**Kick-off: hydraulic tree harvester head**

Thinning contractors who already own 12 to 20 t excavators want to fell and process trees without buying a harvester. They need a head that hangs on the excavator's crane, grips a standing tree, saws it off, lays it level, delimbs it and cuts it to length. We plan 80 a year.

**Work**
- Stems from 350 mm at the butt down to an 80 mm top, weighing up to 750 kg.
- Feed at 4 m/s, with 15 kN of pull to start a branchy stem.
- Log length within 30 mm over 5 m.
- Pitch through 120° from upright; turn through 270°.

**Limits**
- 1,100 kg for everything below the crane's link.
- 2,100 mm from the crane pin to the underside.

**Carrier**
- Crane link: 35 mm pin, taking an ear 60 mm wide.
- Oil: 250 bar, 220 l/min. Power: 24 V through a 20 A fuse, with CAN.

**Saw and safety**
- Customers stock 0.404 inch harvester chain, which may run at 40 m/s at most.
- The stem must not feed unless the saw is parked. The cab's stop button must stop every movement.
- Safety to ISO 11850, including protection against thrown chain.

**Conditions**
Mud, resin, frost and blows from falling stems. Wearing joints must be renewable with hand tools and a press.

**Cost**
Works cost of €18,000, bought units included.

**Shop**
We are an ordinary maker of forestry attachments, with machining, welding, plate cutting and forming, painting and assembly. Regular suppliers offer castings, forgings, mouldings, gears, extrusions, heat treatment, electronics and hydraulics.

---

## What a 750 kg stem asks

Held upright, the stem weighs 750 × 9.81 = 7.4 kN, and the feed has to hold it. A 350 mm stem's centre lies about 555 mm in front of the tilt pins, which makes 4.1 kNm. The 745 kg of the head that hang on those pins, at an estimated 0.3 m, add 2.2 kNm. The tilt must therefore give 6.3 kNm with the head plumb.

| Choice | Taken | Alternative, and why it loses |
|---|---|---|
| Feed | Two spiked rollers | A stroke feed returns empty, so 4 m/s strokes average about 2 m/s. A second tier of rollers adds 390 mm: 1,845 + 390 = 2,235 mm, over the limit |
| Feed motor | 500 cm³ | 400 cm³ pulls 14.8 kN; 630 cm³ feeds at 3.6 m/s |
| Roller guidance | Arm and guide link | A plain arm turns the roller by the arm's whole swing |
| Length | Separate toothed wheel | Driven spikes slip, and the count slips with them |
| Structure | Welded laser-cut plate | Cast arms and frame need patterns that 80 heads a year must pay for |

## Pulling at 4 m/s

A radial-piston wheel motor sits inside each drum, without gears. Half the oil, 110 l/min, turns 500 cm³ at 220 rpm. Over spikes 390 mm across, that is π × 0.39 × 220 / 60 = 4.5 m/s. Two motors at 1.8 kNm pull 2 × 1.8 / 0.195 = 18.5 kN.

One 70/32 cylinder lies crosswise between the arms, so both rollers press alike. At 160 bar it pulls 48.7 kN. On levers of 112 and 277 mm, each roller presses with 48.7 × 112 / 277 = 19.7 kN. Two links and a rocker keep the arms in step, and a small accumulator lets knots through.

The arms swing 53°. The guide link measures 264 mm between pins against the arm's 277 mm, so the 9° toe-in falls by only 2.6° as the rollers shut, and their front rims stay apart.

## Five knives in one passage

A fixed top knife cleans the back of the stem. Two upper and two lower knives wrap the rest. The blades of each pair stand at different heights, so they cross and shut on stems of 50 mm above and 60 mm below.

The upper pair shares one cylinder and a tie link. Below, the measuring wheel fills the middle, so each lower knife has its own cylinder. It gives 39.3 kN × 85 mm = 3.3 kNm at best, at 200 bar. A reducing valve lowers the pressure for feeding, so that the blades don't dig in.

## Turning and tilting

| Axis | Needs | Has |
|---|---|---|
| Tilt | 6.3 kNm plumb | 2 × 70.7 kN × 71 mm = 10 kNm plumb; 8.7 kNm at the other end |
| Upper knives | 3.7 kN × 0.243 m = 0.9 kNm each, if they alone hold a level stem | 1.35 kNm each at the shortest lever and 200 bar; 0.44 kNm at the 65 bar used for feeding, when rollers and lower knives must share the load |
| Rotator | 1.7 t hanging | 10 t, 2.2 kNm |

The tilt cylinders are 60/30, on levers of 180 mm. A 50 mm bore would leave 0.7 kNm for shocks. A float position lets the tree fall freely.

The 270° turn allows a vane rotator with stops and hoses outside it, which needs no multi-way oil swivel.

Each 50 mm tilt pin takes about 78 kN: one cylinder plus its share of the weight. Two bushes 25 mm long carry it at 78,000 / (2 × 50 × 25) = 31 MPa on average. The pin is held on one side only. With 42.5 mm from the middle of the frame's cheek plate to the leg, it bends at about 270 MPa, and the wings stiffen the legs against that moment.

At the roller arms, the upper bush sees about 40 kN, or 36 MPa on 35 × 32 mm.

## A saw that keeps its chain tight

The bar swings about the sprocket's own axis, so swinging doesn't change the chain's length. A 19 cm³ motor at 9,750 rpm drives 12 teeth: 9,750 / 60 × 12 × 20.5 mm = 40 m/s. It needs 185 l/min, so a flow regulator must hold it below the carrier's full flow.

A disc under the sprocket catches a thrown chain, and a 50 mm bar of wear steel stands in the path of chain shot.

The parked chain's teeth reach 53 mm from the bar's middle line. The saw box's floor reaches 63 mm and covers them from below; a floor that ended at 20 mm would leave them about 30 mm out. It still clears a 500 mm butt by over 20 mm.

## Measuring and control

A 32 mm ram at 30 bar presses the measuring wheel on the stem with 2.4 kN × 117 / 194 = 1.4 kN. Stroke sensors give the stem's diameter and the depth of cut.

One drilled block carries all the main valves. In aluminium, 140 × 120 × 490 mm weighs 23 kg before drilling, against 65 kg in steel. One coil on each of the nine electric valves and of two more on the carrier, with the oil pump, would draw 11 × 1.25 + 0.8 = 14.6 A. All the head's spools spring to the middle when the current stops.

A closed spool leaks, and would let the grip slacken. Two plates therefore lie under the arms' valve: one has a pilot-operated check valve for each of the cylinder's lines, the other a relief for each, on the cylinder's side of the checks. In the middle, the arms' spool drains both its lines, so that the checks shut and hold the arms still, whether open or shut on the stem. Before work on these lines, slackening the reliefs empties them and the accumulator.

## Plate first, tooling only where numbers pay

| Pieces | Material | Process, and what it asks |
|---|---|---|
| Frame, arms, carriers, tilt frame, links | S355 | Laser and brake; pivots bored after welding |
| Blades, top knife, upper ribs | Wear steel 450 HB | Laser, roll or bend, grind; plain arcs and flats |
| Drums | S355 | Rolled strip; seats bored in one chucking |
| Cleats, 48 a head | 42CrMo4 | Drop forged; 3,840 a year pay for a die; drafted sides |
| Hubs, bosses | S355 | Turned from tube |
| Flagged pins | Hardened shaft steel | Turned and ground |
| Headed pins, saw shaft and housing | 42CrMo4 | Turned and ground |
| Bushes | Phosphor bronze | Turned, pressed in |
| Valve block | 7075-T6 | Milled and drilled |
| Controller case | 6061-T6 | Milled |
| Hose combs | Acetal | Laser |

The main bought units are the rotator, three motors, eight cylinders, twelve valves and two more for the carrier, the saw's flow regulator, the saw bar, the chain and the sensors.

## Hoses, assembly and service

The crane's hoses come down on the left, outside the tilt pin, to a clip under the tie bar. Slotted combs, grommets and a clamp guide most of the others. A guarded loop hangs to each roller motor.

The frame is welded, bored and painted, then bushed. The saw, measuring wheel, idler and valves go in first, then the lower knives, arms, rollers, upper knives and top knife. The tilt frame and hoses come last.

Flagged pins have a tapped end for a puller, and the bushes are pressed in, so worn ones can be replaced. Two ball lock pins hold the head plumb for work on it.

## Check against the brief

| Target | Verdict |
|---|---|
| 350 mm butt | Met: the narrowest entry, between the upper knife tips, is 437 mm |
| 80 mm top | Met: knives and rollers shut to 60 mm or less |
| 750 kg stem | Axes suffice at full pressure; how rollers and knives share the load at 65 bar has to be worked out, and the pressure raised if they can't. Welds to be tested. A stem held far from its balance point will push the tilt past its reliefs |
| 4 m/s | To be tested at full flow: 4.5 m/s at the spikes' tips, but 4.3 m/s with them sunk to their base, which leaves 6% for leakage |
| 15 kN | Motors give 18.5 kN; the spikes' grip in wet bark is to be tested |
| Length within 30 mm | To be tested |
| Pitch 120° from upright | Missed by estimate: the tilt axis travels 136°, but the head also swings on the crane's link as its weight shifts, which takes back part of that. With the weight 0.3 × 745 / 990 = 0.23 m off pins 1.05 m below the link, it is at least 12° upright, which the tilt's 18° backward travel takes up, and about 6° pitched. The tilt ends 118° from plumb, which leaves about 118 − 6 = 112°. The tilt cylinders need more stroke, on levers to be worked out anew |
| Turn 270° | Met: 300° |
| 1,100 kg | 900 kg is the working figure, but adding up the pieces gives about 990 kg; to be weighed |
| 2,100 mm | Met: 1,845 mm |
| Crane link | Met: 35 mm bore, 60 mm ear |
| 250 bar, 220 l/min | Met: motors and cylinders are bought for 250 bar; the feed takes 2 × 110 l/min, the saw 185, and they never run together |
| 24 V, 20 A, CAN | Met: 14.6 A |
| Chain at 40 m/s | Not yet safe: full flow would give over 47 m/s, and the saw valve has no pressure compensator to hold 185 l/min. It needs a flow regulator, to be set and tested |
| Feed lock, stop button | Provided by a switch at the parked bar and by spring-centred spools; to be tested. The rotator has its own hose pair from the crane, and the measuring arm stays pressed out while there is oil pressure. Two valves for the carrier therefore come with the head, and the stop button cuts their current too: one then springs shut in the rotator's hoses, the other springs open from the pressure hose to the return |
| ISO 11850 | To be tested |
| Mud, resin, frost, blows | Not shown: the pivots are greased but unsealed, and the valves' hood is 3 mm sheet. Seals, hood and cold starts have to be worked out |
| Renewable joints | To be tested: pins pull out by hand tools, but bushes that sit in pairs, flanges outward, need an expanding puller; a set for bores of 25 to 80 mm comes with each head |
| €18,000 | Not costed: bought units and shop hours must be priced before release; plate weldments, two rollers, shared cylinders and few pin sizes serve it |

Three weak spots stay open. The 19 mm supply hoses carry oil at 3.67 l/s / 284 mm² = 12.9 m/s, which costs pressure and heat; 25 mm hoses would bring 7.5 m/s, but need a wider sleeve and clips. No joint has a mechanical brake, so closed valves may creep; only the arms, which must keep their grip, have check valves. The creep of tilt, knives and saw bar has to be worked out, and load-holding valves added where it moves the stem or the bar. The roller hoses hang where branches can reach them. Each loop needs a steel guard that clears the swinging arm. Its shape, and the hoses' path inside it, have to be worked out over the arm's whole 53°.

The model that follows has neither these changes nor the longer tilt stroke, the pivots' seals, the saw's flow regulator or the carrier's two valves yet. I can't release the head to you until the hoses are guarded, the chain's speed is limited and the works cost is known, and tests show that the grip holds and the button stops everything. The tilt's stroke holds it up too, unless 112° is enough for you.

design.py (build123d, millimetres) builds the pieces and their assembly, and ends with product, the parts list, where each made piece names the folder of its shop programs. Its other words: bodies: what moves as one, the first standing still; joins: how the copies of a body hold; joints: a tree, each at 0 in the pose drawn; loops: pins that close a linkage; couples: gears, screws, belts and cables; cables: drawn only; order: each copy with the way it comes from, and how far; show: about six seconds of the product at work; stands: false if it is held, hung or bolted down; mounted: what a wall, door or bench holds; yearly: how many are made in a year; spec: the ratings, loads, sizes and flows of such a product; drives: what moves each axis; tools: tool points with their payload. Part 1 of 5:

FILE: design.py
import math
from collections import defaultdict
from functools import cache
from typing import NamedTuple

from build123d import *


# x runs across the head, y from the spine's wear face to the back, z up the stem.
# Pairs are given for the right side; of two copies, the first is the left one.
LEFT, RIGHT = SIDES = (-1, 1)

# Plate, fits and screws
SHEET, LIGHT, THIN, PLATE, STOUT, HEAVY = 4, 10, 12, 15, 20, 25
WELD_GAP = 0.1  # round a tube that is welded into a plate
RUN_FIT = 0.06  # pins are ground so much under size
PRESS_FIT, BUSH_CLOSES = {32: 0.07, 45: 0.08, 62: 0.09, 90: 0.09}, 0.06  # bushes over size, by seat; their bores close on pressing
LEAD_IN, RELIEF = 1, 3  # at the mouths of bores, at the ends of bends
PITCH = {3: 0.5, 4: 0.7, 5: 0.8, 6: 1, 8: 1.25, 10: 1.5, 12: 1.75, 16: 2, 20: 2.5, 24: 3}
CLEAR = {3: 3.4, 4: 4.5, 5: 5.5, 6: 6.6, 8: 9, 10: 11, 12: 13.5, 16: 17.5}
SPANNER = {8: 13, 10: 16, 12: 18, 16: 24, 20: 30, 24: 36}
BOLT_HEAD = {8: 5.3, 10: 6.4, 12: 7.5, 16: 10}
CAP_HEAD = {3: (5.5, 2.5), 4: (7, 3), 5: (8.5, 4), 6: (10, 5), 8: (13, 6), 10: (16, 8), 12: (18, 10)}  # across, key
NUT = {10: (8.4, 11.9, 12), 12: (10.8, 14.9, 18), 16: (14.8, 19.1, 40), 20: (18, 22.8, 75), 24: (21.5, 27.1, 130)}  # ISO 7040: hexagon, whole height, grams
WASHER = {12: (13, 24, 2.5), 16: (17, 30, 3), 20: (21, 37, 3), 24: (25, 44, 4)}
COMB_WASHER, FLAG_WASHER, ROLLER_WASHER = (8.4, 24, 2), (13, 37, 3), (17, 35, 5)  # ISO 7093, ISO 7093, DIN 6340
G14, G34 = (13.2, 1.337), (26.4, 1.814)  # ISO 228 port threads: diameter, pitch

# Pivots: a flagged pin in two flanged bushes; links and cylinders hang on headed pins, which keepers stop from turning
PIVOT, HUB_D, HUB_BORE, BUSH_D, BUSH_L, THRUST = 35, 60, 40, 45, 32, 4
HUB_HOLE, HUB_LOBE = HUB_D + 2 * WELD_GAP, 45
SHIM = 2  # a pack at each end of a hub, chosen to suit its welded fork
HUB_END = THRUST + SHIM
FLAG_T, FLAG_R, FLAG_TAIL = 8, 27, 45
TANG_D, TANG_FLATS, TANG_H = 32, 20, FLAG_T - 0.5  # the pin's end keys into its flag
PULL_THREAD, PULL_DEEP = 12, 26
PIN, PIN_THREAD, PIN_LOBE, END_PLAY = 25, 20, 28, 0.3
PIN_PLAY, KEEPER = 3, (22, 10, 8)  # the play takes up rolled plate, paint and welded forks
CLEVIS_PLAY = 0.5  # in a cylinder's machined fork, where the pin's head passes close to a plate
RAM_PIN, RAM_PIN_THREAD = 16, 12
SMALL_BUSH_D, SMALL_BUSH_L, PIN_SHIM = 32, 20, (PIN, 35)
BOSS_D, BOSS_H, LINK_GAP = 50, 15, 2
NIPPLE_THREAD, GREASE_WAY, GREASE_GROOVE = 8, 5, 1

# Frame: the undersides of its cross plates
FLOOR_Z, DECK_Z, LOW_Z, SHELF_Z, BRIDGE_Z, MID_Z, TOP_Z = 0, 200, 545, 645, 830, 995, 1320
FLOOR_TOP, DECK_TOP, LOW_TOP, SHELF_TOP = FLOOR_Z + THIN, DECK_Z + PLATE, LOW_Z + STOUT, SHELF_Z + STOUT
BRIDGE_TOP, MID_TOP, TOP_TOP = BRIDGE_Z + PLATE, MID_Z + STOUT, TOP_Z + PLATE
SPINE_Y, SPINE_BACK = THIN, THIN + PLATE
BACK_Y, CHANNEL_X, CHANNEL_LIP, CHANNEL_BEND = 290, 220, 200, 30
JIG_HOLE, JIG_HOLES = 6.8, [(side * 160, 250) for side in SIDES]
CORNER_LEG = 74  # a plate boxes in each corner of the channel, where the lower knives' cylinders push
GROMMET = (30, 40, 45, 5)  # bore, hole, flange, its thickness
HOSE_WAYS = [(137, 1262), (137, 1210), (-145, 1086), (110, 465)]
SPARE_WAY, DRAIN_HOLES, TOP_LUG = (-150, 1210), [(183, 150), (122, 170)], (-182, 80)
POST, POST_D, POST_BORE = (166, 50), 50, 30
PLAY = 0.1  # between plates that are slid together for welding

# Top knife
TOP_KNIFE_Y, TOP_KNIFE_FLAT, TOP_KNIFE_WING, TOP_KNIFE_FOLD, TOP_KNIFE_BEND = 8, 48, 165, 10.5, 60
TOP_KNIFE_H, TOP_KNIFE_END_H, TOP_KNIFE_BEVEL, TOP_KNIFE_HEEL, TOP_KNIFE_HEEL_ANGLE = 147, 89, 25, 4, 9
EDGE_LAND = 1
TOP_KNIFE_BOLTS = [(side * x, y) for side in SIDES for x, y in ((180, 45), (94, 129))]
KNIFE_STAY_X = 135


class Blade(NamedTuple):
    """A rolled knife blade: an arc from its pivot, falling in height towards the tip."""

    radius: float
    heading: float
    sweep: float
    root_high: float
    tip_high: float
    tip_round: float = 0

    def point(self, turn, out=0):
        return polar(self.radius + out, self.heading + 90 - turn, self.centre)

    def high(self, turn):
        return self.root_high + (self.tip_high - self.root_high) * (turn - self.start) / (self.sweep - self.start)

    @property
    def centre(self):
        return polar(self.radius, self.heading - 90)

    @property
    def start(self):
        return math.degrees(math.asin(HUB_HOLE / 2 / self.radius))


def polar(radius, angle, about=(0, 0)):
    return (about[0] + radius * math.cos(math.radians(angle)), about[1] + radius * math.sin(math.radians(angle)))


def plus(a, b):
    return (a[0] + b[0], a[1] + b[1])


def minus(a, b):
    return (a[0] - b[0], a[1] - b[1])


def sided(side, point):
    return (side * point[0], *point[1:])


def bearing(a, b):
    return math.degrees(math.atan2(b[1] - a[1], b[0] - a[0]))


# Moving knives
BLADE_T, BLADE_BEVEL = THIN, 30
UPPER_BLADE, LOWER_BLADE = Blade(500, -58, 68, 120, 90, 22), Blade(168, -30, 113, 85, 68)
UPPER_PIVOT, UPPER_CLOSE = (243, 85), 76  # shut, the blades lie on a 50 mm stem
UPPER_BLADE_Z, UPPER_RIB_Z = {LEFT: 1020, RIGHT: 1150}, {LEFT: 1051, RIGHT: 1181}
UPPER_LEVERS, TIE_LEVER = {LEFT: polar(84, 162), RIGHT: polar(80, 135)}, (66, -60)  # so placed that the tie link turns both knives alike
LOW_LEVER_Z, HIGH_LEVER_Z = 1105, UPPER_RIB_Z[RIGHT]
TIE_Z = LOW_LEVER_Z - LINK_GAP - STOUT
UPPER_RAM_Z = (LOW_LEVER_Z + STOUT + HIGH_LEVER_Z) / 2
GUSSET_AT, GUSSET_H, GUSSET_LAP = 62, 100, 8
LOWER_PIVOT, LOWER_OPEN, LOWER_CLOSE = (212, -41), 12, 102  # shut, the blades lie on a 60 mm stem
LOWER_BLADE_Z, LOWER_RIB_Z = {LEFT: 400, RIGHT: 296}, {LEFT: 418, RIGHT: 320}
LOWER_LEVER, LOWER_RAM_Z, FORK_GAP = polar(85, 46), {LEFT: 471, RIGHT: 417}, 32
LUG_Z, FOOT_LUG_Z = 515, {LEFT: 330, RIGHT: 260}
LOWER_ANCHOR = (275, 330)

# Roller arms: each carrier rides on a parallelogram of arm and guide link
ARM_PIVOT, ARM_NOSE, ARM_RAM, ARM_LINK = (312, 190), (3, -277), (18, -112), (-27, -165)
ARM_OPEN, ARM_CLOSE = 7, 46  # stems of 470 to 60 mm
ARM_FOOT_Z, LINK_LUG_Z, RAM_LUG_Z, ARM_TOP_Z, ARM_RAM_Z = 610, 752, 846, 935, 893
ARM_WEB_WAY, ARM_WEB_SHORT, ARM_WEB_LONG, ARM_PROP = bearing((0, 0), ARM_RAM), 110, 190, 40
NOSE = plus(ARM_PIVOT, ARM_NOSE)
# The guide link is a little shorter than the arm: the toe-in lessens as the rollers shut, and their front rims stay apart
GUIDE_ANCHOR, GUIDE_PIN = plus(ARM_PIVOT, (120, -28)), plus(NOSE, (120, -15))
GUIDE_ENDS = [(0, 0), minus(GUIDE_PIN, GUIDE_ANCHOR)]
ROCKER, ROCKER_PINS = (0, 160), {LEFT: polar(86, -108), RIGHT: polar(88, 12)}
SYNC_Z = {LEFT: LINK_LUG_Z - LINK_GAP - HEAVY, RIGHT: LINK_LUG_Z + STOUT + LINK_GAP}
SYNC_FORK_Z = {LEFT: SYNC_Z[LEFT] - LINK_GAP - PLATE, RIGHT: SYNC_Z[RIGHT] + HEAVY + LINK_GAP}  # the other cheek of each link's forks
LINK_W = 40

# Feed rollers; depths run back from the disc's outer face
ROLLER, ROLLER_Z, TOE_IN = (392, -296), 775, 9
DRUM_D, DRUM_W, DRUM_LIP, RING_BORE, RING_SET = 362, 200, 42, 304, 4
DRUM_BORE = DRUM_D - 2 * THIN
DISC_SEAT, RING_SEAT, SEAT_PLAY = DRUM_BORE + 3, DRUM_BORE + 6, 0.4  # bored in the rolled drum, each with a shoulder
DRUM_SEATS = [(DISC_SEAT, DRUM_LIP + PLATE), (RING_SEAT, RING_SET + STOUT)]
STUDS, STUD, STUD_L, STUD_CIRCLE, SPIGOT, DISC_HOLE, DISC_HOLE_CIRCLE = 5, 16, 28, 150, 100, 45, 250
ROLLER_TURN = {LEFT: 20, RIGHT: 1}
CLEATS, CLEAT_L, CLEAT_W, CLEAT_BASE, SPIKES, SPIKE_H, SPIKE_D, CLEAT_SET = 24, 184, 34, 4, 7, 14, 15, 10
MOTOR_FACE, MOTOR_TAIL, MOTOR_TAIL_D, MOTOR_PLATE_D = 144, 235, 130, 316
MOTOR_BOLTS = [polar(85, quarter + angle) for quarter in (0, 180) for angle in (40, 60, 120, 140)]
MOTOR_PORTS = [(G34, 192, 22), (G34, 192, -22), (G14, 222, 0)]  # thread, depth, height
RIB_IN = 98
RIB_OUT = RIB_IN + STOUT
GUIDE_Z, GUIDE_FORK = ROLLER_Z - RIB_OUT - LINK_GAP - HEAVY, HEAVY + 2 * LINK_GAP
GUIDE_LUG_Z, GUIDE_LUG_Y = (GUIDE_Z - LINK_GAP - STOUT, ROLLER_Z - RIB_OUT), (240, 420)
GUARD_T, GUARD_IN, GUARD_OUT, GUARD_FRONT, GUARD_BACK, GUARD_BEND = 6, 100, 232, 175, 275, 45
GUARD_BOLTS, GUARD_BACK_Z = [(118, 200), (150, 200)], 40

# Measuring wheel and idler; points are (y, z)
WHEEL_PIVOT, WHEEL, WHEEL_RAM_PIN, WHEEL_ANCHOR = (80, 612), (50, 418), (115, 495), (345, 495)
WHEEL_ARM_X, WHEEL_X, WHEEL_SWING = 41, -18, 14
WHEEL_D, WHEEL_ROOT_D, WHEEL_TEETH, WHEEL_T, WHEEL_SCREWS, WHEEL_SCREW_R = 160, 138, 24, 8, 4, 48
WHEEL_HUB_D, WHEEL_FLANGE_D, WHEEL_FLANGE, WHEEL_HUB_ENDS = 70, 124, 20, (-46, 18)
WHEEL_BEARING, WHEEL_SEAT, SPACER_L = (25, 47, 12), 14, 20  # 6005
AXLE_BOSS, AXLE_BOSS_D, AXLE_BORE, ENCODER_D, ENCODER_L, QUILL_D = (22, 62), 60, 12, 36, 20, 9.5
ENCODER_X = AXLE_BOSS[1] - ENCODER_L + 0.3  # it stands proud of its pocket, so that the cover clamps it
CAP_T, CAP_SCREW_R, COVER_SCREW_R = 6, 29.5, 24
WHEEL_FORK, WHEEL_HUB_OD, WHEEL_ARM_LOBE, WHEEL_ARM_NIPPLE = (-3, 68), 45, 32, 130
WHEEL_RAM_LUGS = 48
IDLER_X, IDLER, IDLER_D, IDLER_L, IDLER_RIBS, IDLER_RIB = 6.5, (42, 270), 78, 120, 8, (12, 10)
IDLER_BLOCK_X, IDLER_FLAT = IDLER_L / 2 + THRUST + HEAVY / 2, 15
IDLER_BEARING, IDLER_BORE = (25, 52, 23), 45  # 22205, sealed
IDLER_SEAT = IDLER_BEARING[1] - 0.04  # P7, since the outer rings turn under the load

# Saw box and saw
BOX_X, BOX_Y, BOX_TOP, RIM_TOP = -525, -255, 295, 280
RIM_START, RIM_HEADING, POCKET_X, WALL_BEND = (-325, -243), 51, -100, 36
RIM_CORNER = (POCKET_X, RIM_START[1] + (POCKET_X - RIM_START[0]) * math.tan(math.radians(RIM_HEADING)))
SIDE_HEADING, SIDE_L = 115, 235  # the left wall splays out behind the end guard, as its cover does
BOX_BACK = [(-602, -47), (130, 375), (222, 305)]
SHIELD, SHIELD_D = (-488, -218), 50
SAW, BAR_Z, BAR_PARKED, BAR_SWING = (-400, -95), 95, 33, 84
BAR_TAIL, BAR_NOSE, BAR_T, SPROCKET_R, SPROCKET_TEETH, CHAIN_PITCH = 54, 651, 6, 40, 12, 20.5  # 0.404 inch chain
BAR_BOLTS, SLIDE_BOLTS, SLIDE = (95, 143), (78, 160), (70, 172, 64)  # the mount clears a 500 mm butt
TRUNNION_D, TRUNNION_FOOT, TRUNNION_FLANGE, TRUNNION_BOLT_R = 80, 104, 170, 70
SAW_PILOT, SAW_PILOT_DEEP, SAW_BOLT_R, SAW_SHAFT, SAW_SHAFT_END = 80, 8, 51.5, 25, 192  # ISO 3019-2 flange
SAW_BEARING, SAW_SEAT_Z, SAW_SHAFT_FOOT, SAW_SHAFT_TOP = (25, 52, 15), 114, 85, 228  # NU205 next to the chain, 6205 above it
SAW_SEAL = (42, 55, 7)  # DIN 3760, on the sprocket's hub
SAW_MOTOR_Z, SAW_CLIP_Z = DECK_TOP + HEAVY, SAW_SEAT_Z + 2 * SAW_BEARING[2] + SPACER_L
SAW_PORTS = [(G34, -22, 350), (G34, 22, 350), (G14, 0, 305)]  # thread, across, height
KEY, SPROCKET_Z, CATCHER_D = (8, 7, 20), 89, 116  # DIN 6885
SWING_Z, SWING_TOP, SWING_D, SWING_BORE, THRUST_RING_T = 122, DECK_Z - THRUST, 115, 90, 3
SWING_LEVER, SWING_RAM_Z, SWING_ANCHOR = polar(105, 145), 164, (-60, 125)
SWING_NIPPLE = 60  # with the bar swung out, the lever's nipple points out of the box's mouth
# Chain oil runs down the housing's wall, round between the swing bushes and out of the hub, so that no hose bends
OIL_WAY_R, OIL_WAY_TURN, OIL_IN_Z, OIL_OUT_Z, OIL_PORT_X, OIL_FITTING_L, OIL_PLUG_L = 34, 112, DECK_TOP + 7, (SWING_Z + SWING_TOP) / 2, 119, 16, 5
HOME_SWITCH, HOME_THREAD = polar(SLIDE_BOLTS[1], BAR_PARKED - 1, SAW), 12  # it sees a bolt's head on the parked bar
COVER_Z, COVER_BEND, COVER_SLOPE, COVER_BOLT_Z = 395, 8, 55, 263
SIDE_BOLTS_AT, RIM_BOLT_AT = (55, 190), 95
# 7 litres; the pump draws from the edge that is lowest both upright and level, and the breather stands at the highest
TANK_Z, TANK_H, TANK = 220, 190, (200, 200)
TANK_PORTS = {"Oil pump": (-62, -74), "Filler breather": (0, 76), "Sight glass": (-62, -15)}

# Tilt frame and rotator
TILT, TILT_BACK, TILT_DOWN, TILT_PIN, TILT_BUSH_D = (380, 800), 18, 118, 50, 62
TILT_LEVER, TILT_LEVER_LOBE, TILT_LEVER_NIPPLE, TILT_ANCHOR = polar(180, -50, TILT), 40, -70, (465, 1490)
CHEEK_LOBE, CHEEK_NIPPLE = 52, 55  # the nipple is reached with the head laid level
CHEEK_X, CHEEK_FRONT, CHEEK_BOSS, CHEEK_BOSS_D = CHANNEL_X + HEAVY * 1.5, 222, (230, 294), 80
TIE_BAR_Z, TIE_BAR_Y = GUIDE_LUG_Z[0], (400, 435)  # it takes the guide links' thrust from cheek to cheek
YOKE_X, YOKE_FRONT, YOKE_BACK, YOKE_Z, YOKE_FACE_Z, YOKE_TOP, YOKE_BEND = 320, 300, 510, 1370, 1425, 1590, 45
LEG_IN, LEG_BOSS_D, LEG_BOSS_L = YOKE_X - STOUT, 110, 55
LEG_WAIST, LEG_WAIST_R, TILT_LUG_X = (333, 1170), 500, 210  # the waist clears the middle plate and the shut knife's lever
# For service, two pins lock the head plumb; in work they ride in tubes on the wings
LOCK_R, LOCK_WAY, LOCK_HOLE, LOCK_GRIP, LOCK_TUBE, LOCK_TUBE_D = 120, 106, PIN + 1, YOKE_X - CHEEK_X + HEAVY / 2, (350, 1060), 40
WING_Y, WING_X, WING_Z = 385, 422, (980, 1530)
ROTATOR, ROTATOR_RANGE, ROTATOR_FLANGE = (0, 405), 150, 18
ROTATOR_BOLTS = [polar(98, side + angle) for side in (0, 180) for angle in (-24, 0, 24)]
ROTATOR_BLOCK, ROTATOR_PORTS = 100, (155, 250)
EAR_Z, EAR_W = 1845, 60
SLEEVE, SLEEVE_LEAN, SLEEVE_D, SLEEVE_L, SLEEVE_TURN = (-376, 1255), 7, 74, 660, 30
CLIP_AT, CLIP_TAB, CLIP_T = (110, 215), 52, 2
SLEEVE_Y = WING_Y + THIN / 2 + SLEEVE_D / 2 + CLIP_T


class Valve(NamedTuple):
    """A station of the manifold: its height, size, and the sides on which its two lines leave; an eased one has a second, lower pressure, and a held one has checks and reliefs."""

    z: float
    large: bool
    a: tuple
    b: tuple
    eased: bool = False
    held: bool = False


class Station(NamedTuple):
    """A valve's mounting face. Places are those of ISO 4401, from its first screw; lines leave so deep under the face, and so high."""

    middle: tuple
    ports: dict
    port: float
    bore: float
    screws: dict
    dowels: list
    lines: dict


# Hydraulics and controller
BLOCK_X, BLOCK_FACE, BLOCK_Z = 70, BACK_Y + 120, (680, 1170)
GALLERY_X, GALLERY_Y, GALLERY_D, DRAIN, DRAIN_X, RAM_PORT_Z = 28, BACK_Y + 40, 24.5, (378, 705), 45, 720
VALVES = {
    "upper knives": Valve(1132, False, (RIGHT,), (RIGHT,), True),
    "arms": Valve(1082, False, SIDES, (RIGHT,), held=True),
    "tilt": Valve(1032, False, SIDES, SIDES),
    "lower knives": Valve(982, False, SIDES, SIDES, True),
    "bar swing": Valve(932, False, (LEFT,), (LEFT,)),
    "feed": Valve(858, True, SIDES, SIDES),
    "saw": Valve(758, True, (LEFT,), (LEFT,)),
}
STATION = {
    False: Station(  # ISO 4401-03
        (21.5, 15.5),
        {"p": (21.5, 25.9), "t": (21.5, 5.1), "a": (12.7, 15.5), "b": (30.2, 15.5)},
        7.5,
        8,
        {5: [(0, 0), (40.5, -0.75), (40.5, 31.75), (0, 31)]},
        [],
        {"a": (60, 22), "b": (30, 0)},
    ),
    True: Station(  # ISO 4401-07; pilot oil and drain are internal, so X and Y stay blind
        (50.8, 35),
        {"p": (50, 14.3), "t": (18.3, 14.3), "a": (34.1, 55.6), "b": (65.9, 55.6)},
        15.5,
        16,
        {10: [(0, 0), (101.6, 0), (101.6, 69.9), (0, 69.9)], 6: [(34.1, -1.6), (50, 71.5)]},
        [(76.6, 0), (18.3, 69.9)],
        {"a": (26, 9), "b": (55, 46)},
    ),
}
VALVE_SCREWS = {5: (40, 50, 12), 6: (43, 55, 14), 10: (43, 60, 20)}  # by thread: grip, length, tapped depth
SMALL_VALVE, LARGE_VALVE, VALVE_DOWEL, SOCKET_H, EASER_SOCKET = (70, 46, 40), (144, 92, 95), (4, 8), 16, 119
PORT_DEEP, ADAPTOR_L, REDUCER_L, REDUCER_DRAIN = {G14: 12, G34: 16}, {G14: 26, G34: 36}, 60, (45, 26)
SPOT_FACE, SPOT_DEEP = {G14: 23, G34: 38}, 1  # ISO 1179-1
BLOCK_BOLTS = [(side * 55, z) for side in SIDES for z in (745, 1125)]
HOOD_X, HOOD_FRONT, HOOD_BACK, HOOD_T, HOOD_BEND = 135, 402, 615, 3, 6
HOOD_NOTCH = (44, 456)
GLANDS, GLAND_THREAD = [(56, 416), (84, 416), (112, 416), (70, 444), (98, 444)], (16, 1.5)
HOOD_TOP_BOLTS, HOOD_FOOT_BOLTS = [(side * 105, 272) for side in SIDES], [(side * 22, 401) for side in SIDES]
SUPPLY, BIG, SMALL, OIL, TRUNK, LEAD, WRAP = 28, 24, 13, 8, 10, 6, 60  # DN19, DN16, DN6 and DN3 hose, control cable, leads, spiral guard
HOSE_ROWS, HOSE_COLUMNS = (352, 384), {"drain": 137, "swing": 157, "saw": 182, "feed": 210, "knife": 233}  # where hoses pass the tie bar
COMB_T, COMB_BOLTS, SUPPLY_CLIP = 8, [(140, 418), (190, 418)], (-222, 417)
BUNDLE = {"pressure": (-12, 9), "return": (12, -9), "drain": (13, 15), "control": (-13, -15)}
SUPPLY_WAY = (SUPPLY_CLIP[0], SUPPLY_CLIP[1] + CLIP_TAB, TIE_BAR_Z - CLIP_T - SLEEVE_D / 2)  # the tilt frame never comes round so far
TWIN_CLAMP, TWIN_PITCH, TWIN_H = (118, 1115), 24, 32
CASE, CASE_Z, CASE_WALL, CASE_FLOOR, LID_T = (180, 120, 36), 1248, 4, 10, 4
GASKET_T, LID_GAP, LID_STOP_D = 3, 2, 6  # the foam is squeezed by a third
LID_Z = CASE[2] + LID_GAP
CASE_BOLTS, LID_SCREWS = [(side * 101, 0) for side in SIDES], [(x, y) for x in (-83, 83) for y in (-53, 53)]
BOARD, BOARD_Z, BOARD_SCREWS = (150, 100, 1.6), 15, [(x, y) for x in (-70, 70) for y in (-45, 45)]
HEADER, HEADER_AT, HEADER_PINS, HEADER_PITCH, HEADER_HOLE = (90, 22), (0, 0), 24, (3.5, 8), 1.5
HEADER_SCREWS = [(side * 55, 0) for side in SIDES]
ACCUMULATOR, ACCUMULATOR_D = (-70, 225, 1065), 90


class Ram(NamedTuple):
    """A cylinder with bushed, greased eyes, bought to these sizes; its stroke ends just beyond its joint's range, and is the stop."""

    bore: float
    rod: float
    tube: float
    closed: float  # pin to pin
    stroke: float
    base_wide: float
    rod_wide: float
    fork: float  # the gap in the rod's end; 0 for an eye
    neck: float
    front: float  # base pin to the gland's face
    ports: tuple  # along the barrel
    port_turn: float  # about the barrel, from the pin's direction
    base_pin: float = PIN
    rod_pin: float = PIN
    sensor: float = 0  # the socket of a stroke sensor, along the barrel
    head: int = 1  # the side of the fork on which its pin's head lies


ARM_CYLINDER = Ram(70, 32, 80, 488, 202, 50, 50, 0, 52, 372, (170, 300), 90, PIVOT, PIVOT, 205)
UPPER_CYLINDER = Ram(45, 25, 55, 350, 186, 53, 53, 0, 30, 312, (72, 255), 0)
LOWER_CYLINDER = Ram(50, 30, 60, 298, 144, 30, 30, 0, 36, 256, (60, 220), 90)
TILT_CYLINDER = Ram(60, 30, 70, 522, 336, 63, 59, HEAVY + 2 * LINK_GAP, 56, 461, (80, 390), 0, PIVOT, PIVOT, head=-1)  # cushioned at both ends
SWING_CYLINDER = Ram(40, 25, 50, 315, 141, 41, 47, STOUT + 2 * LINK_GAP, 55, 254, (78, 228), 90, sensor=104)
WHEEL_CYLINDER = Ram(32, 20, 40, 202, 29, 46, 40, STOUT + 1, 28, 160, (42,), 90, RAM_PIN, RAM_PIN)


# Outlines that many pieces share


def outline(*corners):
    """A face inside corners (x, y) or (x, y, radius)."""
    points, stops = [Vector(c[0], c[1]) for c in corners], []
    for k, corner in enumerate(corners):
        here = points[k]
        if len(corner) < 3:
            stops.append([here])
            continue
        back, on = (points[k - 1] - here).normalized(), (points[(k + 1) % len(points)] - here).normalized()
        half = math.acos(back.dot(on)) / 2
        reach = corner[2] / math.tan(half)
        stops.append([here + back * reach, here + (back + on).normalized() * corner[2] * (1 / math.sin(half) - 1), here + on * reach])
    edges = [Edge.make_three_point_arc(*stop) for stop in stops if len(stop) == 3]
    edges += [Edge.make_line(a[-1], b[0]) for a, b in zip(stops, stops[1:] + stops[:1]) if (a[-1] - b[0]).length > 1e-6]
    return Face(Wire(edges))


def both_sides(*right):
    """A face whose left half mirrors the corners given."""
    return outline(*right, *[sided(LEFT, corner) for corner in reversed(right) if corner[0]])


def lobes(*circles):
    """A face belted round circles (x, y, radius), taken anticlockwise; a negative radius is a hollow, 0 a corner."""
    ways = [bearing(a, b) - math.degrees(math.acos((a[2] - b[2]) / math.dist(a[:2], b[:2]))) for a, b in zip(circles, circles[1:] + circles[:1])]
    edges = []
    for k, (x, y, radius) in enumerate(circles):
        after = circles[(k + 1) % len(circles)]
        turn = (ways[k] - ways[k - 1]) % 360 - 360 * (radius < 0)
        if radius:
            edges.append(Edge.make_three_point_arc(*[polar(radius, ways[k - 1] + turn * part, (x, y)) for part in (0, 0.5, 1)]))
        edges.append(Edge.make_line(polar(radius, ways[k], (x, y)), polar(after[2], ways[k], after)))
    return Face(Wire(edges))


def band(path, thick, radius, shift=0):
    """The section of a strip that lies left of a path (shifted so far to the right), bent to an inside radius."""
    ways = [bearing(a, b) for a, b in zip(path, path[1:])]
    near, far = [], []
    for point, before, after in zip(path, ways[:1] + ways, ways + ways[-1:]):
        turn = (after - before + 180) % 360 - 180
        for edge, off, outside in ((near, -shift, turn > 0), (far, thick - shift, turn < 0)):
            corner = polar(off / math.cos(math.radians(turn / 2)), before + turn / 2 + 90, point)
            edge.append((*corner, radius + thick * outside) if turn else corner)
    return outline(*near, *far[::-1])


def holes(diameter, *centres):
    return [Pos(*centre) * Face(Wire.make_circle(diameter / 2)) for centre in centres]


def window(x0, y0, x1, y1, radius):
    return outline((x0, y0, radius), (x1, y0, radius), (x1, y1, radius), (x0, y1, radius))


def ring_of(count, radius, start=0):
    return [polar(radius, start + 360 * k / count) for k in range(count)]


def half_section(*corners):
    """The half section of a turned piece, from corners (diameter, z), to be revolved about z."""
    return Plane.XZ * outline(*[(corner[0] / 2, *corner[1:]) for corner in corners])


def fold(edge, wide, thick, radius, angle):
    """The bend along an edge (a plane on the sheet's underside: x along the edge, y out past it), and the plane of the leaf beyond it."""
    axis = Axis(edge.from_local_coords((0, 0, thick + radius if angle > 0 else -radius)), edge.x_dir if angle > 0 else -edge.x_dir)
    end = Face(Wire.make_polygon([edge.from_local_coords(p) for p in ((0, 0, 0), (wide, 0, 0), (wide, 0, thick), (0, 0, thick))]))
    origin = axis.position + (edge.origin - axis.position).rotate(axis, abs(angle))
    return Solid.revolve(end, abs(angle), axis), Plane(origin, edge.x_dir, edge.z_dir.rotate(axis, abs(angle)))


def rim_of(a, b):
    """The plane for a fold on the edge from corner a to corner b of a sheet whose corners run anticlockwise."""
    return Plane((*b, 0), (*minus(a, b), 0), (0, 0, 1))


def drilled(diameter, at, way, deep):
    """A hole from a point on a face, along a direction."""
    return Solid.make_cylinder(diameter / 2, deep, Plane(at, z_dir=way))


def tapped(thread, at, way, deep, pitch=None):
    """A blind tapped hole with its drilled run-out and the drill's point."""
    pitch = pitch or PITCH[thread]
    core, floor = round(thread - pitch, 1), deep + 2.5 * pitch
    shape = Solid.revolve(half_section((0, 0), (thread, 0), (thread, deep), (core, deep), (core, floor), (0, floor + 0.3 * core)), 360, Axis.Z)
    return Plane(at, z_dir=way) * shape


def drilling(at, way, d, deep, thread, thread_deep):
    """An oil way with the drill's point, and a thread (diameter, pitch) at its mouth."""
    mouth = [(thread[0], 0), (thread[0], thread_deep), (d, thread_deep)] if thread else [(d, 0)]
    return Plane(at, z_dir=way) * Solid.revolve(half_section((0, 0), *mouth, (d, deep), (0, deep + 0.3 * d)), 360, Axis.Z)


CUT = Mode.SUBTRACT
UP, DOWN, FRONT, BACK = (0, 0, 1), (0, 0, -1), (0, -1, 0), (0, 1, 0)
BASE = (Align.CENTER, Align.CENTER, Align.MIN)


# Frame


def channel_section(grow=0):
    x, y = CHANNEL_X + grow, BACK_Y + grow
    return band([(x, CHANNEL_LIP - grow), (x, y), (-x, y), (-x, CHANNEL_LIP - grow)], LIGHT + 2 * grow, CHANNEL_BEND - grow)


def round_channel():
    """The back edge of a cross plate, from the finger that carries the tilt cheek to the middle."""
    inside = CHANNEL_X - LIGHT - PLAY
    finger = CHANNEL_X + PLATE
    return [(290, 242, 10), (285, BACK_Y, 10), (finger, BACK_Y), (finger, CHANNEL_LIP - PLAY), (inside, CHANNEL_LIP - PLAY), (inside, BACK_Y - LIGHT - PLAY, CHANNEL_BEND)]


def make_back_channel():
    ram_x, ram_z = WHEEL_ARM_X, WHEEL_ANCHOR[1]
    with BuildPart() as channel:
        extrude(channel_section(), amount=TOP_Z - DECK_TOP, dir=UP)
        with BuildSketch(Plane.XZ.offset(-BACK_Y).shift_origin((0, BACK_Y, -DECK_TOP))):  # hose ways and screw holes
            add(holes(GROMMET[1], *HOSE_WAYS) + holes(20, SPARE_WAY))
            add(window(ram_x - WHEEL_RAM_LUGS / 2, ram_z - 32, ram_x + WHEEL_RAM_LUGS / 2, ram_z + 32, 6))
            add(holes(CLEAR[12], *BLOCK_BOLTS) + holes(8, TWIN_CLAMP, *[(x, CASE_Z + z) for x, z in CASE_BOLTS]))
        extrude(amount=LIGHT, mode=CUT)
    return channel.part


def make_top_plate():
    pivots = [sided(side, UPPER_PIVOT) for side in SIDES]
    with BuildPart() as plate:
        with BuildSketch():
            add(both_sides((0, SPINE_Y, 300), (228, -19, 25), (302, 72, 30), (295, 115, 30), (228, 195, 30), (225, BACK_Y, 45)))
            add(holes(PIVOT, *pivots) + holes(8, *[polar(FLAG_TAIL, 90, pivot) for pivot in pivots]), mode=CUT)
            add(holes(CLEAR[16], *TOP_KNIFE_BOLTS) + holes(10, *HOOD_TOP_BOLTS) + holes(60, ROCKER), mode=CUT)
            add(holes(40, *[sided(side, plus(UPPER_PIVOT, UPPER_LEVERS[side])) for side in SIDES]), mode=CUT)  # for the cylinder's pins
        extrude(amount=PLATE)
    return plate.part


def make_top_lug():
    with BuildPart() as lug:
        extrude(Plane.XZ * both_sides((16, 0), (16, -55, 6)), amount=THIN / 2, both=True)
    return lug.part


def make_middle_plate():
    with BuildPart() as plate:
        with BuildSketch():
            add(both_sides((262, SPINE_BACK, 30), (298, 72, 30), (300, 105, 20), (356, 135, 40), (356, 236, 40), *round_channel()))
            for side in SIDES:
                arm = sided(side, ARM_PIVOT)
                add(holes(PIVOT, sided(side, UPPER_PIVOT), arm) + holes(8, polar(FLAG_TAIL, -90, arm)), mode=CUT)
            add([*holes(60, ROCKER), window(85, 195, 170, 262, 20)], mode=CUT)  # for the rocker's pin and the hoses
        extrude(amount=STOUT)
    return plate.part


def make_lower_plate():
    with BuildPart() as plate:
        with BuildSketch():
            add(both_sides((176, SPINE_Y, 50), (252, 66), (356, 150, 60), (356, 236, 40), *round_channel()))
            for side in SIDES:
                add(holes(PIVOT, sided(side, ARM_PIVOT)) + holes(POST_BORE, sided(side, POST)) + holes(12, *[sided(side, point) for point in DRAIN_HOLES]), mode=CUT)
            add([window(WHEEL_FORK[0], 30, WHEEL_FORK[1], 155, 6), *holes(JIG_HOLE, *JIG_HOLES)], mode=CUT)
        extrude(amount=STOUT)
    return plate.part


def shelf_outline(front):
    inside = CHANNEL_X - LIGHT - PLAY
    return both_sides((inside - 40, front, 30), (inside, front + 50, 30), (inside, BACK_Y - LIGHT - PLAY, CHANNEL_BEND))


def make_shelf():
    with BuildPart() as shelf:
        with BuildSketch():
            add(shelf_outline(95))
            add(holes(PIVOT, ROCKER) + holes(JIG_HOLE, *JIG_HOLES), mode=CUT)
        extrude(amount=STOUT)
    return shelf.part


def make_bridge():
    with BuildPart() as bridge:
        with BuildSketch():
            add(shelf_outline(124))
            add(holes(PIVOT, ROCKER) + holes(8, polar(FLAG_TAIL, 90, ROCKER)) + holes(45, plus(ROCKER, ROCKER_PINS[RIGHT])) + holes(JIG_HOLE, *JIG_HOLES), mode=CUT)
        extrude(amount=PLATE)
    return bridge.part


def make_spine():
    """The face plate, drawn at its heights; its cross bar is cut down on the left, under the lower of the two broad knives."""
    right = [(-20, LOW_TOP), (-20, 593, 8), (57, 593, 8), (57, LOW_TOP), (112, LOW_TOP), (78, 608), (36, 940), (62, 981, 70), (250, 983, 8), (250, MID_TOP)]
    step = [(225, MID_TOP + 4), (195, 1038, 20), (35, 1038, 10), (35, 1307, 22), (75, 1312), (75, TOP_Z)]
    left = [(-140, TOP_Z), (-140, 1312), (-35, 1300, 80), (-35, MID_TOP, 10), (-250, MID_TOP), (-250, 983, 8), (-62, 981, 70), (-36, 940), (-78, 608), (-112, LOW_TOP)]
    with BuildPart() as spine:
        extrude(Plane.XZ * outline(*right, *step, *left), amount=PLATE, dir=BACK)
    return spine.part


def make_wear_plate():
    with BuildPart() as plate:
        extrude(Plane.XZ * both_sides((72, 618, 10), (33, 945, 200), (30, 1027, 8)), amount=THIN, dir=BACK)
    return plate.part


def make_post():
    with BuildPart() as post:
        Cylinder(POST_D / 2, LOW_Z - DECK_TOP, align=BASE)
        Hole(POST_BORE / 2)
    return post.part


def make_knife_lug():
    post = minus(POST, LOWER_PIVOT)
    with BuildPart() as lug:
        with BuildSketch():
            add(lobes((0, 0, 38), (*post, 41)))
            add(holes(PIVOT, (0, 0)) + holes(POST_D + 2 * WELD_GAP, post) + holes(8, polar(FLAG_TAIL, bearing((0, 0), post))), mode=CUT)
        extrude(amount=STOUT)
    return lug.part


def make_anchor_lug():
    """It wraps the channel's corner, as far as the plate that boxes that in."""
    x, y = LOWER_ANCHOR
    heel, toe = CHANNEL_LIP + 6, CHANNEL_X - LIGHT - CORNER_LEG
    with BuildPart() as lug:
        with BuildSketch():
            add(lobes((toe, heel, 0), (CHANNEL_X + 10, heel, 0), (x - 19, y - 46, -17), (x, y, PIN_LOBE), (toe, BACK_Y + 22, 0)))
            add([window(0, 0, CHANNEL_X + PLAY, BACK_Y + PLAY, CHANNEL_BEND + LIGHT + PLAY), *holes(PIN, LOWER_ANCHOR)], mode=CUT)
        extrude(amount=PLATE)
    return lug.part


def make_corner_plate():
    with BuildPart() as plate:
        Box(round(CORNER_LEG * math.sqrt(2) - 2 * PLAY, 1), LIGHT, LOW_Z - DECK_TOP, align=(Align.CENTER, Align.MAX, Align.MIN))
    return plate.part


def make_pocket_wall():
    """The saw box's rim, which turns back and rises into the left wall of the measuring wheel's pocket."""
    turn = 90 - RIM_HEADING
    setback = (WALL_BEND + THIN) * math.tan(math.radians(turn / 2))
    rim, wall = math.dist(RIM_START, RIM_CORNER) - setback, BACK_Y - LIGHT - RIM_CORNER[1] - setback
    low, knee, high = RIM_TOP - DECK_TOP, 135, LOW_Z - DECK_TOP
    face = Plane((*RIM_START, 0), (*polar(1, RIM_HEADING), 0), (*polar(1, RIM_HEADING - 90), 0)).offset(-THIN)
    with BuildPart() as piece:
        with BuildSketch(face):
            add(outline((0, 0), (rim, 0), (rim, knee), (rim - 12, knee), (rim - 24, low, 55), (0, low)))
            add(holes(CLEAR[10], (RIM_BOLT_AT, COVER_BOLT_Z - DECK_TOP)), mode=CUT)
        extrude(amount=THIN)
        bend, leaf = fold(Plane(face.from_local_coords((rim, knee)), DOWN, face.z_dir), knee, THIN, WALL_BEND, -turn)
        add(bend)
        with BuildSketch(leaf):
            add(outline((0, 0), (knee, 0), (knee, wall), (knee - high, wall), (knee - high, 20), (0, 12)))
        extrude(amount=THIN)
    return piece.part


def side_point(along, inward):
    return polar(inward, SIDE_HEADING - 90, polar(along, SIDE_HEADING, (BOX_X, BOX_Y + THIN)))


SIDE_FRONT, SIDE_REAR = side_point(THIN / math.tan(math.radians(SIDE_HEADING)), THIN), side_point(SIDE_L - 10, THIN)
SIDE_OUT = (*polar(1, SIDE_HEADING + 90), 0)


def make_deck():
    trunnion_bolts = [plus(SAW, p) for p in ring_of(4, TRUNNION_BOLT_R)]
    toe = [(-112, 20), (68, 18, 30), (158, -55, 10), (200, -58, 10), (205, 30)]
    with BuildPart() as deck:
        with BuildSketch():
            add(outline(SIDE_FRONT, RIM_START, *toe, (236, 312, 20), (130, 392, 20), (-25, 302), (-232, 302, 20), (-335, 124), SIDE_REAR))
            add(holes(TRUNNION_D + 1, SAW) + holes(12, *trunnion_bolts) + holes(PIN, SWING_ANCHOR) + holes(HOME_THREAD, HOME_SWITCH), mode=CUT)
            add(holes(38, plus(SAW, SWING_LEVER)), mode=CUT)  # for the swing cylinder's pin
        extrude(amount=PLATE)
    return deck.part


def make_box_floor():
    """Its front edge runs along the parked bar, 10 mm past the chain's teeth."""
    front = [SIDE_FRONT, (-350, BOX_Y + THIN), (-352, -230), (-275, -214, 25), (-239, -109, 60), (-164, -17, 80), (221, 233, 30)]
    with BuildPart() as floor:
        with BuildSketch():
            add(outline(*front, (238, 310, 15), (130, 392, 20), SIDE_REAR))
            add(holes(28, SAW), mode=CUT)  # for the sprocket's bolt
        extrude(amount=THIN)
    return floor.part


def make_box_back():
    start, heading = BOX_BACK[0], bearing(*BOX_BACK[:2])
    with BuildPart() as wall:
        extrude(band(BOX_BACK, LIGHT, CHANNEL_BEND), amount=DECK_Z - FLOOR_TOP, dir=UP)
        with BuildSketch(Plane((*start, 0), (*polar(1, heading), 0), (*polar(1, heading - 90), 0))):  # for the hoses and the sawdust
            add([window(at, 85, at + 105, 172, 20) for at in (328, 454, 580)])
        extrude(amount=-LIGHT, mode=CUT)
    return wall.part


def make_box_side():
    with BuildPart() as wall:
        with BuildSketch(Plane.YZ):
            add(outline((0, FLOOR_Z), (SIDE_L, FLOOR_Z), (SIDE_L, BOX_TOP, 30), (0, BOX_TOP)))
            add(holes(10, *[(along, COVER_BOLT_Z) for along in SIDE_BOLTS_AT]), mode=CUT)
        extrude(amount=THIN)
    return wall.part


def make_end_guard():
    slot = [(-344, FLOOR_Z), (-344, 53, 22), (-453, 93, 25), (-453, DECK_Z - 3, 10), (-320, DECK_Z - 3)]
    with BuildPart() as guard:
        extrude(Plane.XZ * outline((BOX_X, FLOOR_Z, 8), *slot, (-320, RIM_TOP), (-348, BOX_TOP), (BOX_X, BOX_TOP)), amount=THIN, dir=BACK)
    return guard.part


def make_chain_shot_bar():
    with BuildPart() as bar:
        Cylinder(SHIELD_D / 2, DECK_Z - FLOOR_TOP, align=BASE)
    return bar.part


def make_idler_block():
    y, z = IDLER
    seat, half = y + IDLER_FLAT / 2, PIN / 2 + 0.5
    with BuildPart() as block:
        extrude(Plane.YZ * outline((22, DECK_TOP), (95, DECK_TOP), (95, z + 36, 10), (22, z + 36, 6), (22, z + half), (seat, z + half), (seat, z - half), (22, z - half)), amount=HEAVY / 2, both=True)
        add(tapped(10, (0, seat, z), BACK, 20), mode=CUT)
    return block.part


def make_wheel_lug():
    y, z = WHEEL_PIVOT
    with BuildPart() as lug:
        with BuildSketch(Plane.YZ):
            add(lobes((y - 42, LOW_TOP, 0), (y + 42, LOW_TOP, 0), (y, z, PIN_LOBE)))
            add(holes(PIN, WHEEL_PIVOT), mode=CUT)
        extrude(amount=PLATE / 2, both=True)
    return lug.part


def make_ram_lug():
    y, z = WHEEL_ANCHOR
    with BuildPart() as lug:
        with BuildSketch(Plane.YZ):
            add(lobes((BACK_Y, z + 32, 0), (BACK_Y, z - 32, 0), (y, z, 21)))
            add(holes(RAM_PIN, WHEEL_ANCHOR), mode=CUT)
        extrude(amount=THIN / 2, both=True)
    return lug.part


def make_accumulator_bracket():
    x, y, z = ACCUMULATOR
    with BuildPart() as bracket:
        with BuildSketch(Plane.YZ):
            add(lobes((y - 35, MID_TOP, 0), (y + 35, MID_TOP, 0), (y, z, 30)))
            add(holes(31, (y, z)), mode=CUT)
        extrude(amount=-LIGHT)
    return bracket.part


def make_cheek_strip():
    with BuildPart() as strip:
        Box(HEAVY, BACK_Y - LIGHT - CHANNEL_BEND - CHEEK_FRONT, MID_Z - LOW_TOP - 60, align=(Align.MIN, Align.MIN, Align.CENTER))
    return strip.part


def make_tilt_cheek():
    """Drawn flat: its x and y are the head's y and z."""
    rear = [(*TILT_LEVER, TILT_LEVER_LOBE), (424, 712, -12), (*TILT, CHEEK_LOBE), (385, 892, -30), (335, 940, 20), (BACK_Y + 10, MID_Z, 0)]
    with BuildPart() as cheek:
        with BuildSketch():
            add(lobes((CHEEK_FRONT, MID_Z, 0), (CHEEK_FRONT, LOW_TOP, 0), (BACK_Y + 10, LOW_TOP, 0), *rear))
            add(holes(CHEEK_BOSS_D + 2 * WELD_GAP, TILT) + holes(BUSH_D, TILT_LEVER), mode=CUT)
            add(holes(LOCK_HOLE, polar(LOCK_R, LOCK_WAY + TILT_BACK, TILT)) + holes(JIG_HOLE, (BACK_Y, 720), (BACK_Y, 840)), mode=CUT)
        extrude(amount=HEAVY / 2, both=True)
        for centre, way, lobe in ((TILT, CHEEK_NIPPLE, CHEEK_LOBE), (TILT_LEVER, TILT_LEVER_NIPPLE, TILT_LEVER_LOBE)):
            add(drilled(NIPPLE_THREAD, (*centre, 0), (*polar(1, way), 0), lobe + 1), mode=CUT)
    return cheek.part


def make_guide_lug():
    """It reaches out from the tilt cheek, round the back of the arm's hub."""
    x, (front, back) = CHEEK_X + HEAVY / 2, GUIDE_LUG_Y
    with BuildPart() as lug:
        with BuildSketch():
            add(lobes((x, back, 0), (x, front, 0), (*ARM_PIVOT, -HUB_LOBE - 3), (*GUIDE_ANCHOR, PIN_LOBE)))
            add(holes(PIN, GUIDE_ANCHOR), mode=CUT)
        extrude(amount=STOUT)
    return lug.part


def make_tie_bar():
    """It also holds the hoses' combs and clip, and the leads' glands under a corner of the hood, which comes off without them."""
    (front, back), half = TIE_BAR_Y, CHEEK_X - HEAVY / 2
    near, far, deep = GLANDS[0][0] - 6, GLANDS[2][0] + 6, GLANDS[-1][1] + 20
    with BuildPart() as bar:
        with BuildSketch():
            add(outline((-half, front), (half, front), (half, back), (far + 20, back, 15), (far, deep, 15), (near, deep, 15), (near - 20, back, 15), (-half, back)))
            add(holes(GLAND_THREAD[0], *GLANDS) + holes(8, SUPPLY_CLIP, *[sided(side, point) for side in SIDES for point in COMB_BOLTS]), mode=CUT)
        extrude(amount=PLATE)
    return bar.part


def make_hose_comb():
    """Each slot nips its hoses, and keeps them off the steel and off each other."""
    near, far, front = HOSE_COLUMNS["drain"] - 12, CHEEK_X - HEAVY / 2 - 1, HOSE_ROWS[0] - 14
    with BuildPart() as comb:
        with BuildSketch():
            add(window(near, front, far, TIE_BAR_Y[1], 2))
            add(holes(CLEAR[8], *COMB_BOLTS), mode=CUT)
            for name, x in HOSE_COLUMNS.items():
                radius = (BIG if name in ("saw", "feed") else SMALL) / 2
                add(lobes((x, BACK_Y, radius), (x, HOSE_ROWS[1], radius)), mode=CUT)
        extrude(amount=COMB_T)
    return comb.part


def make_tank_tube():
    with BuildPart() as tube:
        with BuildSketch():
            RectangleRounded(*TANK, 2 * SHEET)
            RectangleRounded(TANK[0] - 2 * SHEET, TANK[1] - 2 * SHEET, SHEET, mode=CUT)
        extrude(amount=TANK_H)
    return tube.part


def tank_end(*ports):
    with BuildPart() as end:
        with BuildSketch():
            RectangleRounded(TANK[0] - SHEET, TANK[1] - SHEET, 1.5 * SHEET)
            if ports:
                add(holes(G34[0], *ports), mode=CUT)
        extrude(amount=LIGHT)
    return end.part


def make_tank_floor():
    return tank_end()


def make_tank_top():
    return tank_end(*TANK_PORTS.values())


# Hubs, bushes and pins


def sleeve(outside, bore, long, seat=None, seat_deep=0, nipple=None, grease_hole=NIPPLE_THREAD):
    """A turned tube with lead-ins, a bush seat at each end and a grease hole so far below its top."""
    mouth = seat or bore
    inside = [(seat, long - seat_deep), (bore, long - seat_deep), (bore, seat_deep), (seat, seat_deep)] if seat else []
    ends = [(mouth, LEAD_IN), (mouth + 2 * LEAD_IN, 0), (outside - 2 * LEAD_IN, 0), (outside, LEAD_IN)]
    with BuildPart() as tube:
        revolve(half_section(*ends, *[(d, long - z) for d, z in ends[::-1]], *inside), Axis.Z)
        if nipple:
            add(drilled(grease_hole, (0, 0, long - nipple), (1, 0, 0), outside), mode=CUT)
    return tube.part


# Each hub: its length, and its nipple's place below the top
HUBS = {
    "Arm hub": (MID_Z - LOW_TOP - 2 * HUB_END, 90),
    "Long hub": (TOP_Z - MID_TOP - 2 * HUB_END, 70),
    "Middle hub": (LUG_Z - FOOT_LUG_Z[RIGHT] - STOUT - 2 * HUB_END, 42),
    "Short hub": (LUG_Z - FOOT_LUG_Z[LEFT] - STOUT - 2 * HUB_END, 42),
}


def hub(name):
    return sleeve(HUB_D, HUB_BORE, HUBS[name][0], BUSH_D, BUSH_L + 1, HUBS[name][1])


def make_arm_hub():
    return hub("Arm hub")


def make_long_hub():
    return hub("Long hub")


def make_middle_hub():
    return hub("Middle hub")


def make_short_hub():
    return hub("Short hub")


def make_cheek_boss():
    return sleeve(CHEEK_BOSS_D, TILT_BUSH_D, CHEEK_BOSS[1] - CHEEK_BOSS[0], nipple=CHEEK_BOSS[1] - CHEEK_X, grease_hole=GREASE_WAY)


def make_leg_boss():
    with BuildPart() as boss:
        add(sleeve(LEG_BOSS_D, TILT_PIN, LEG_BOSS_L))
        add(tapped(8, (FLAG_TAIL, 0, LEG_BOSS_L), DOWN, 16), mode=CUT)
    return boss.part


def make_pin_boss():
    return sleeve(BOSS_D, PIN, BOSS_H)


def make_arm_boss():
    return sleeve(HUB_D, PIVOT, BOSS_H)


def make_tie_post():
    return sleeve(40, PIN + 1, HIGH_LEVER_Z - LOW_LEVER_Z - STOUT)


def make_lock_tube():
    return sleeve(LOCK_TUBE_D, LOCK_HOLE, LOCK_GRIP)


def bush(pin, seat, long, flange, room=THRUST):
    """A bronze bush that goes down from z = 0; its flange takes the thrust, and is thin by the end play."""
    bore, outside, top = pin + BUSH_CLOSES, seat + PRESS_FIT[seat], room - END_PLAY
    shoulder = [(outside, 0), (flange, 0), (flange, top)]
    with BuildPart() as piece:
        revolve(half_section((bore, 0.5 - long), (bore + 1, -long), (outside - 1, -long), (outside, 1.5 - long), *shoulder, (bore + 1, top), (bore, top - 0.5)), Axis.Z)
    return piece.part


def make_pivot_bush():
    return bush(PIVOT, BUSH_D, BUSH_L, HUB_D - 2)


def make_tilt_bush():
    return bush(TILT_PIN, TILT_BUSH_D, CHEEK_X - CHEEK_BOSS[0] - GREASE_WAY / 2, CHEEK_BOSS_D - 4)


def make_swing_bush():
    return bush(TRUNNION_D, SWING_BORE, BUSH_L - 2, SWING_D - 11)


def make_small_bush():
    return bush(PIN, SMALL_BUSH_D, SMALL_BUSH_L, 40)


def eye_bush(pin, seat, long):
    """It lines a plate's eye from face to face; grease comes from the eye's nipple, along x, into a groove round the pin."""
    with BuildPart() as piece:
        add(bush(pin, seat, long, seat + 8, LINK_GAP))
        with Locations((0, 0, -long / 2)):
            Cylinder(pin / 2 + GREASE_GROOVE, 2 * GREASE_GROOVE, mode=CUT)
        add(drilled(GREASE_WAY, (0, 0, -long / 2), (1, 0, 0), seat), mode=CUT)
    return piece.part


def make_link_bush():
    return eye_bush(PIN, SMALL_BUSH_D, HEAVY)

def make_tie_bush():
    return eye_bush(PIN, SMALL_BUSH_D, STOUT)


def make_clevis_bush():
    return eye_bush(PIVOT, BUSH_D, HEAVY)


# Flagged pins: diameter, length
PIVOT_PINS = {
    "Arm pin": (PIVOT, MID_TOP - LOW_Z),
    "Long pin": (PIVOT, TOP_TOP - MID_Z),
    "Carrier pin": (PIVOT, ARM_TOP_Z + STOUT - ARM_FOOT_Z),
    "Middle pin": (PIVOT, LUG_Z + STOUT - FOOT_LUG_Z[RIGHT]),
    "Short pin": (PIVOT, LUG_Z + STOUT - FOOT_LUG_Z[LEFT]),
    "Stub pin": (PIVOT, ARM_TOP_Z + STOUT - RAM_LUG_Z - 1),
    "Tilt pin": (TILT_PIN, LEG_IN + LEG_BOSS_L - CHEEK_BOSS[0] + THRUST),
}


def pivot_pin(name):
    """Hard ground shafting, going down from z = 0, with a tang for its flag and a tapped hole for that and for pulling it."""
    size, long = PIVOT_PINS[name]
    d, tang = size - RUN_FIT, [(TANG_D, 0), (TANG_D, TANG_H - 0.5), (TANG_D - 1, TANG_H), (0, TANG_H)]
    with BuildPart() as pin:
        revolve(half_section((0, -long), (d - 3, -long), (d, 3 - long), (d, -0.5), (d - 1, 0), *tang), Axis.Z)
        with Locations(*[(0, side * (TANG_FLATS + size) / 2, 0) for side in SIDES]):
            Box(size, size, TANG_H, align=BASE, mode=CUT)
        add(tapped(PULL_THREAD, (0, 0, TANG_H), DOWN, PULL_DEEP), mode=CUT)
    return pin.part


def make_arm_pin():
    return pivot_pin("Arm pin")


def make_long_pin():
    return pivot_pin("Long pin")


def make_carrier_pin():
    return pivot_pin("Carrier pin")


def make_middle_pin():
    return pivot_pin("Middle pin")


def make_short_pin():
    return pivot_pin("Short pin")


def make_stub_pin():
    return pivot_pin("Stub pin")


def make_tilt_pin():
    return pivot_pin("Tilt pin")


def make_pin_flag():
    with BuildSketch() as keyway:
        Circle(TANG_D / 2 + 0.25)
        Rectangle(2 * TANG_D, TANG_FLATS + 0.3, mode=Mode.INTERSECT)
    with BuildPart() as flag:
        with BuildSketch():
            add(lobes((0, 0, FLAG_R), (FLAG_TAIL, 0, 11)))
            add([keyway.sketch, *holes(CLEAR[8], (FLAG_TAIL, 0))], mode=CUT)
        extrude(amount=FLAG_T)
    return flag.part


# Headed pins: diameter, and the stack between head and washer
HEADED_PINS = {
    "Link pin": (PIN, STOUT + GUIDE_FORK + PLATE),
    "Fork pin": (PIN, 2 * PLATE + FORK_GAP),
    "Clevis pin": (PIVOT, TILT_CYLINDER.rod_wide + CLEVIS_PLAY - PIN_PLAY),
    "Swing pin": (PIN, DECK_TOP - SWING_RAM_Z + SWING_CYLINDER.base_wide / 2),
    "Swing rod pin": (PIN, SWING_CYLINDER.rod_wide + CLEVIS_PLAY - PIN_PLAY),
    "Lever pin": (PIN, HIGH_LEVER_Z + HEAVY - LOW_LEVER_Z),
    "Guide pin": (PIN, 2 * STOUT + GUIDE_FORK),
    "Tie pin": (PIN, HIGH_LEVER_Z + HEAVY - TIE_Z),
    "Ram rod pin": (RAM_PIN, WHEEL_CYLINDER.rod_wide),
    "Ram base pin": (RAM_PIN, WHEEL_RAM_LUGS + 2 * THIN),
}
PIN_RELIEF = 4
PIN_HEAD = {PIVOT: (48, 10, 41, 24, 37), PIN: (36, 10, 30, PIN_THREAD, 29), RAM_PIN: (24, 7, 19, RAM_PIN_THREAD, 20)}  # across, high, flats, thread, its length
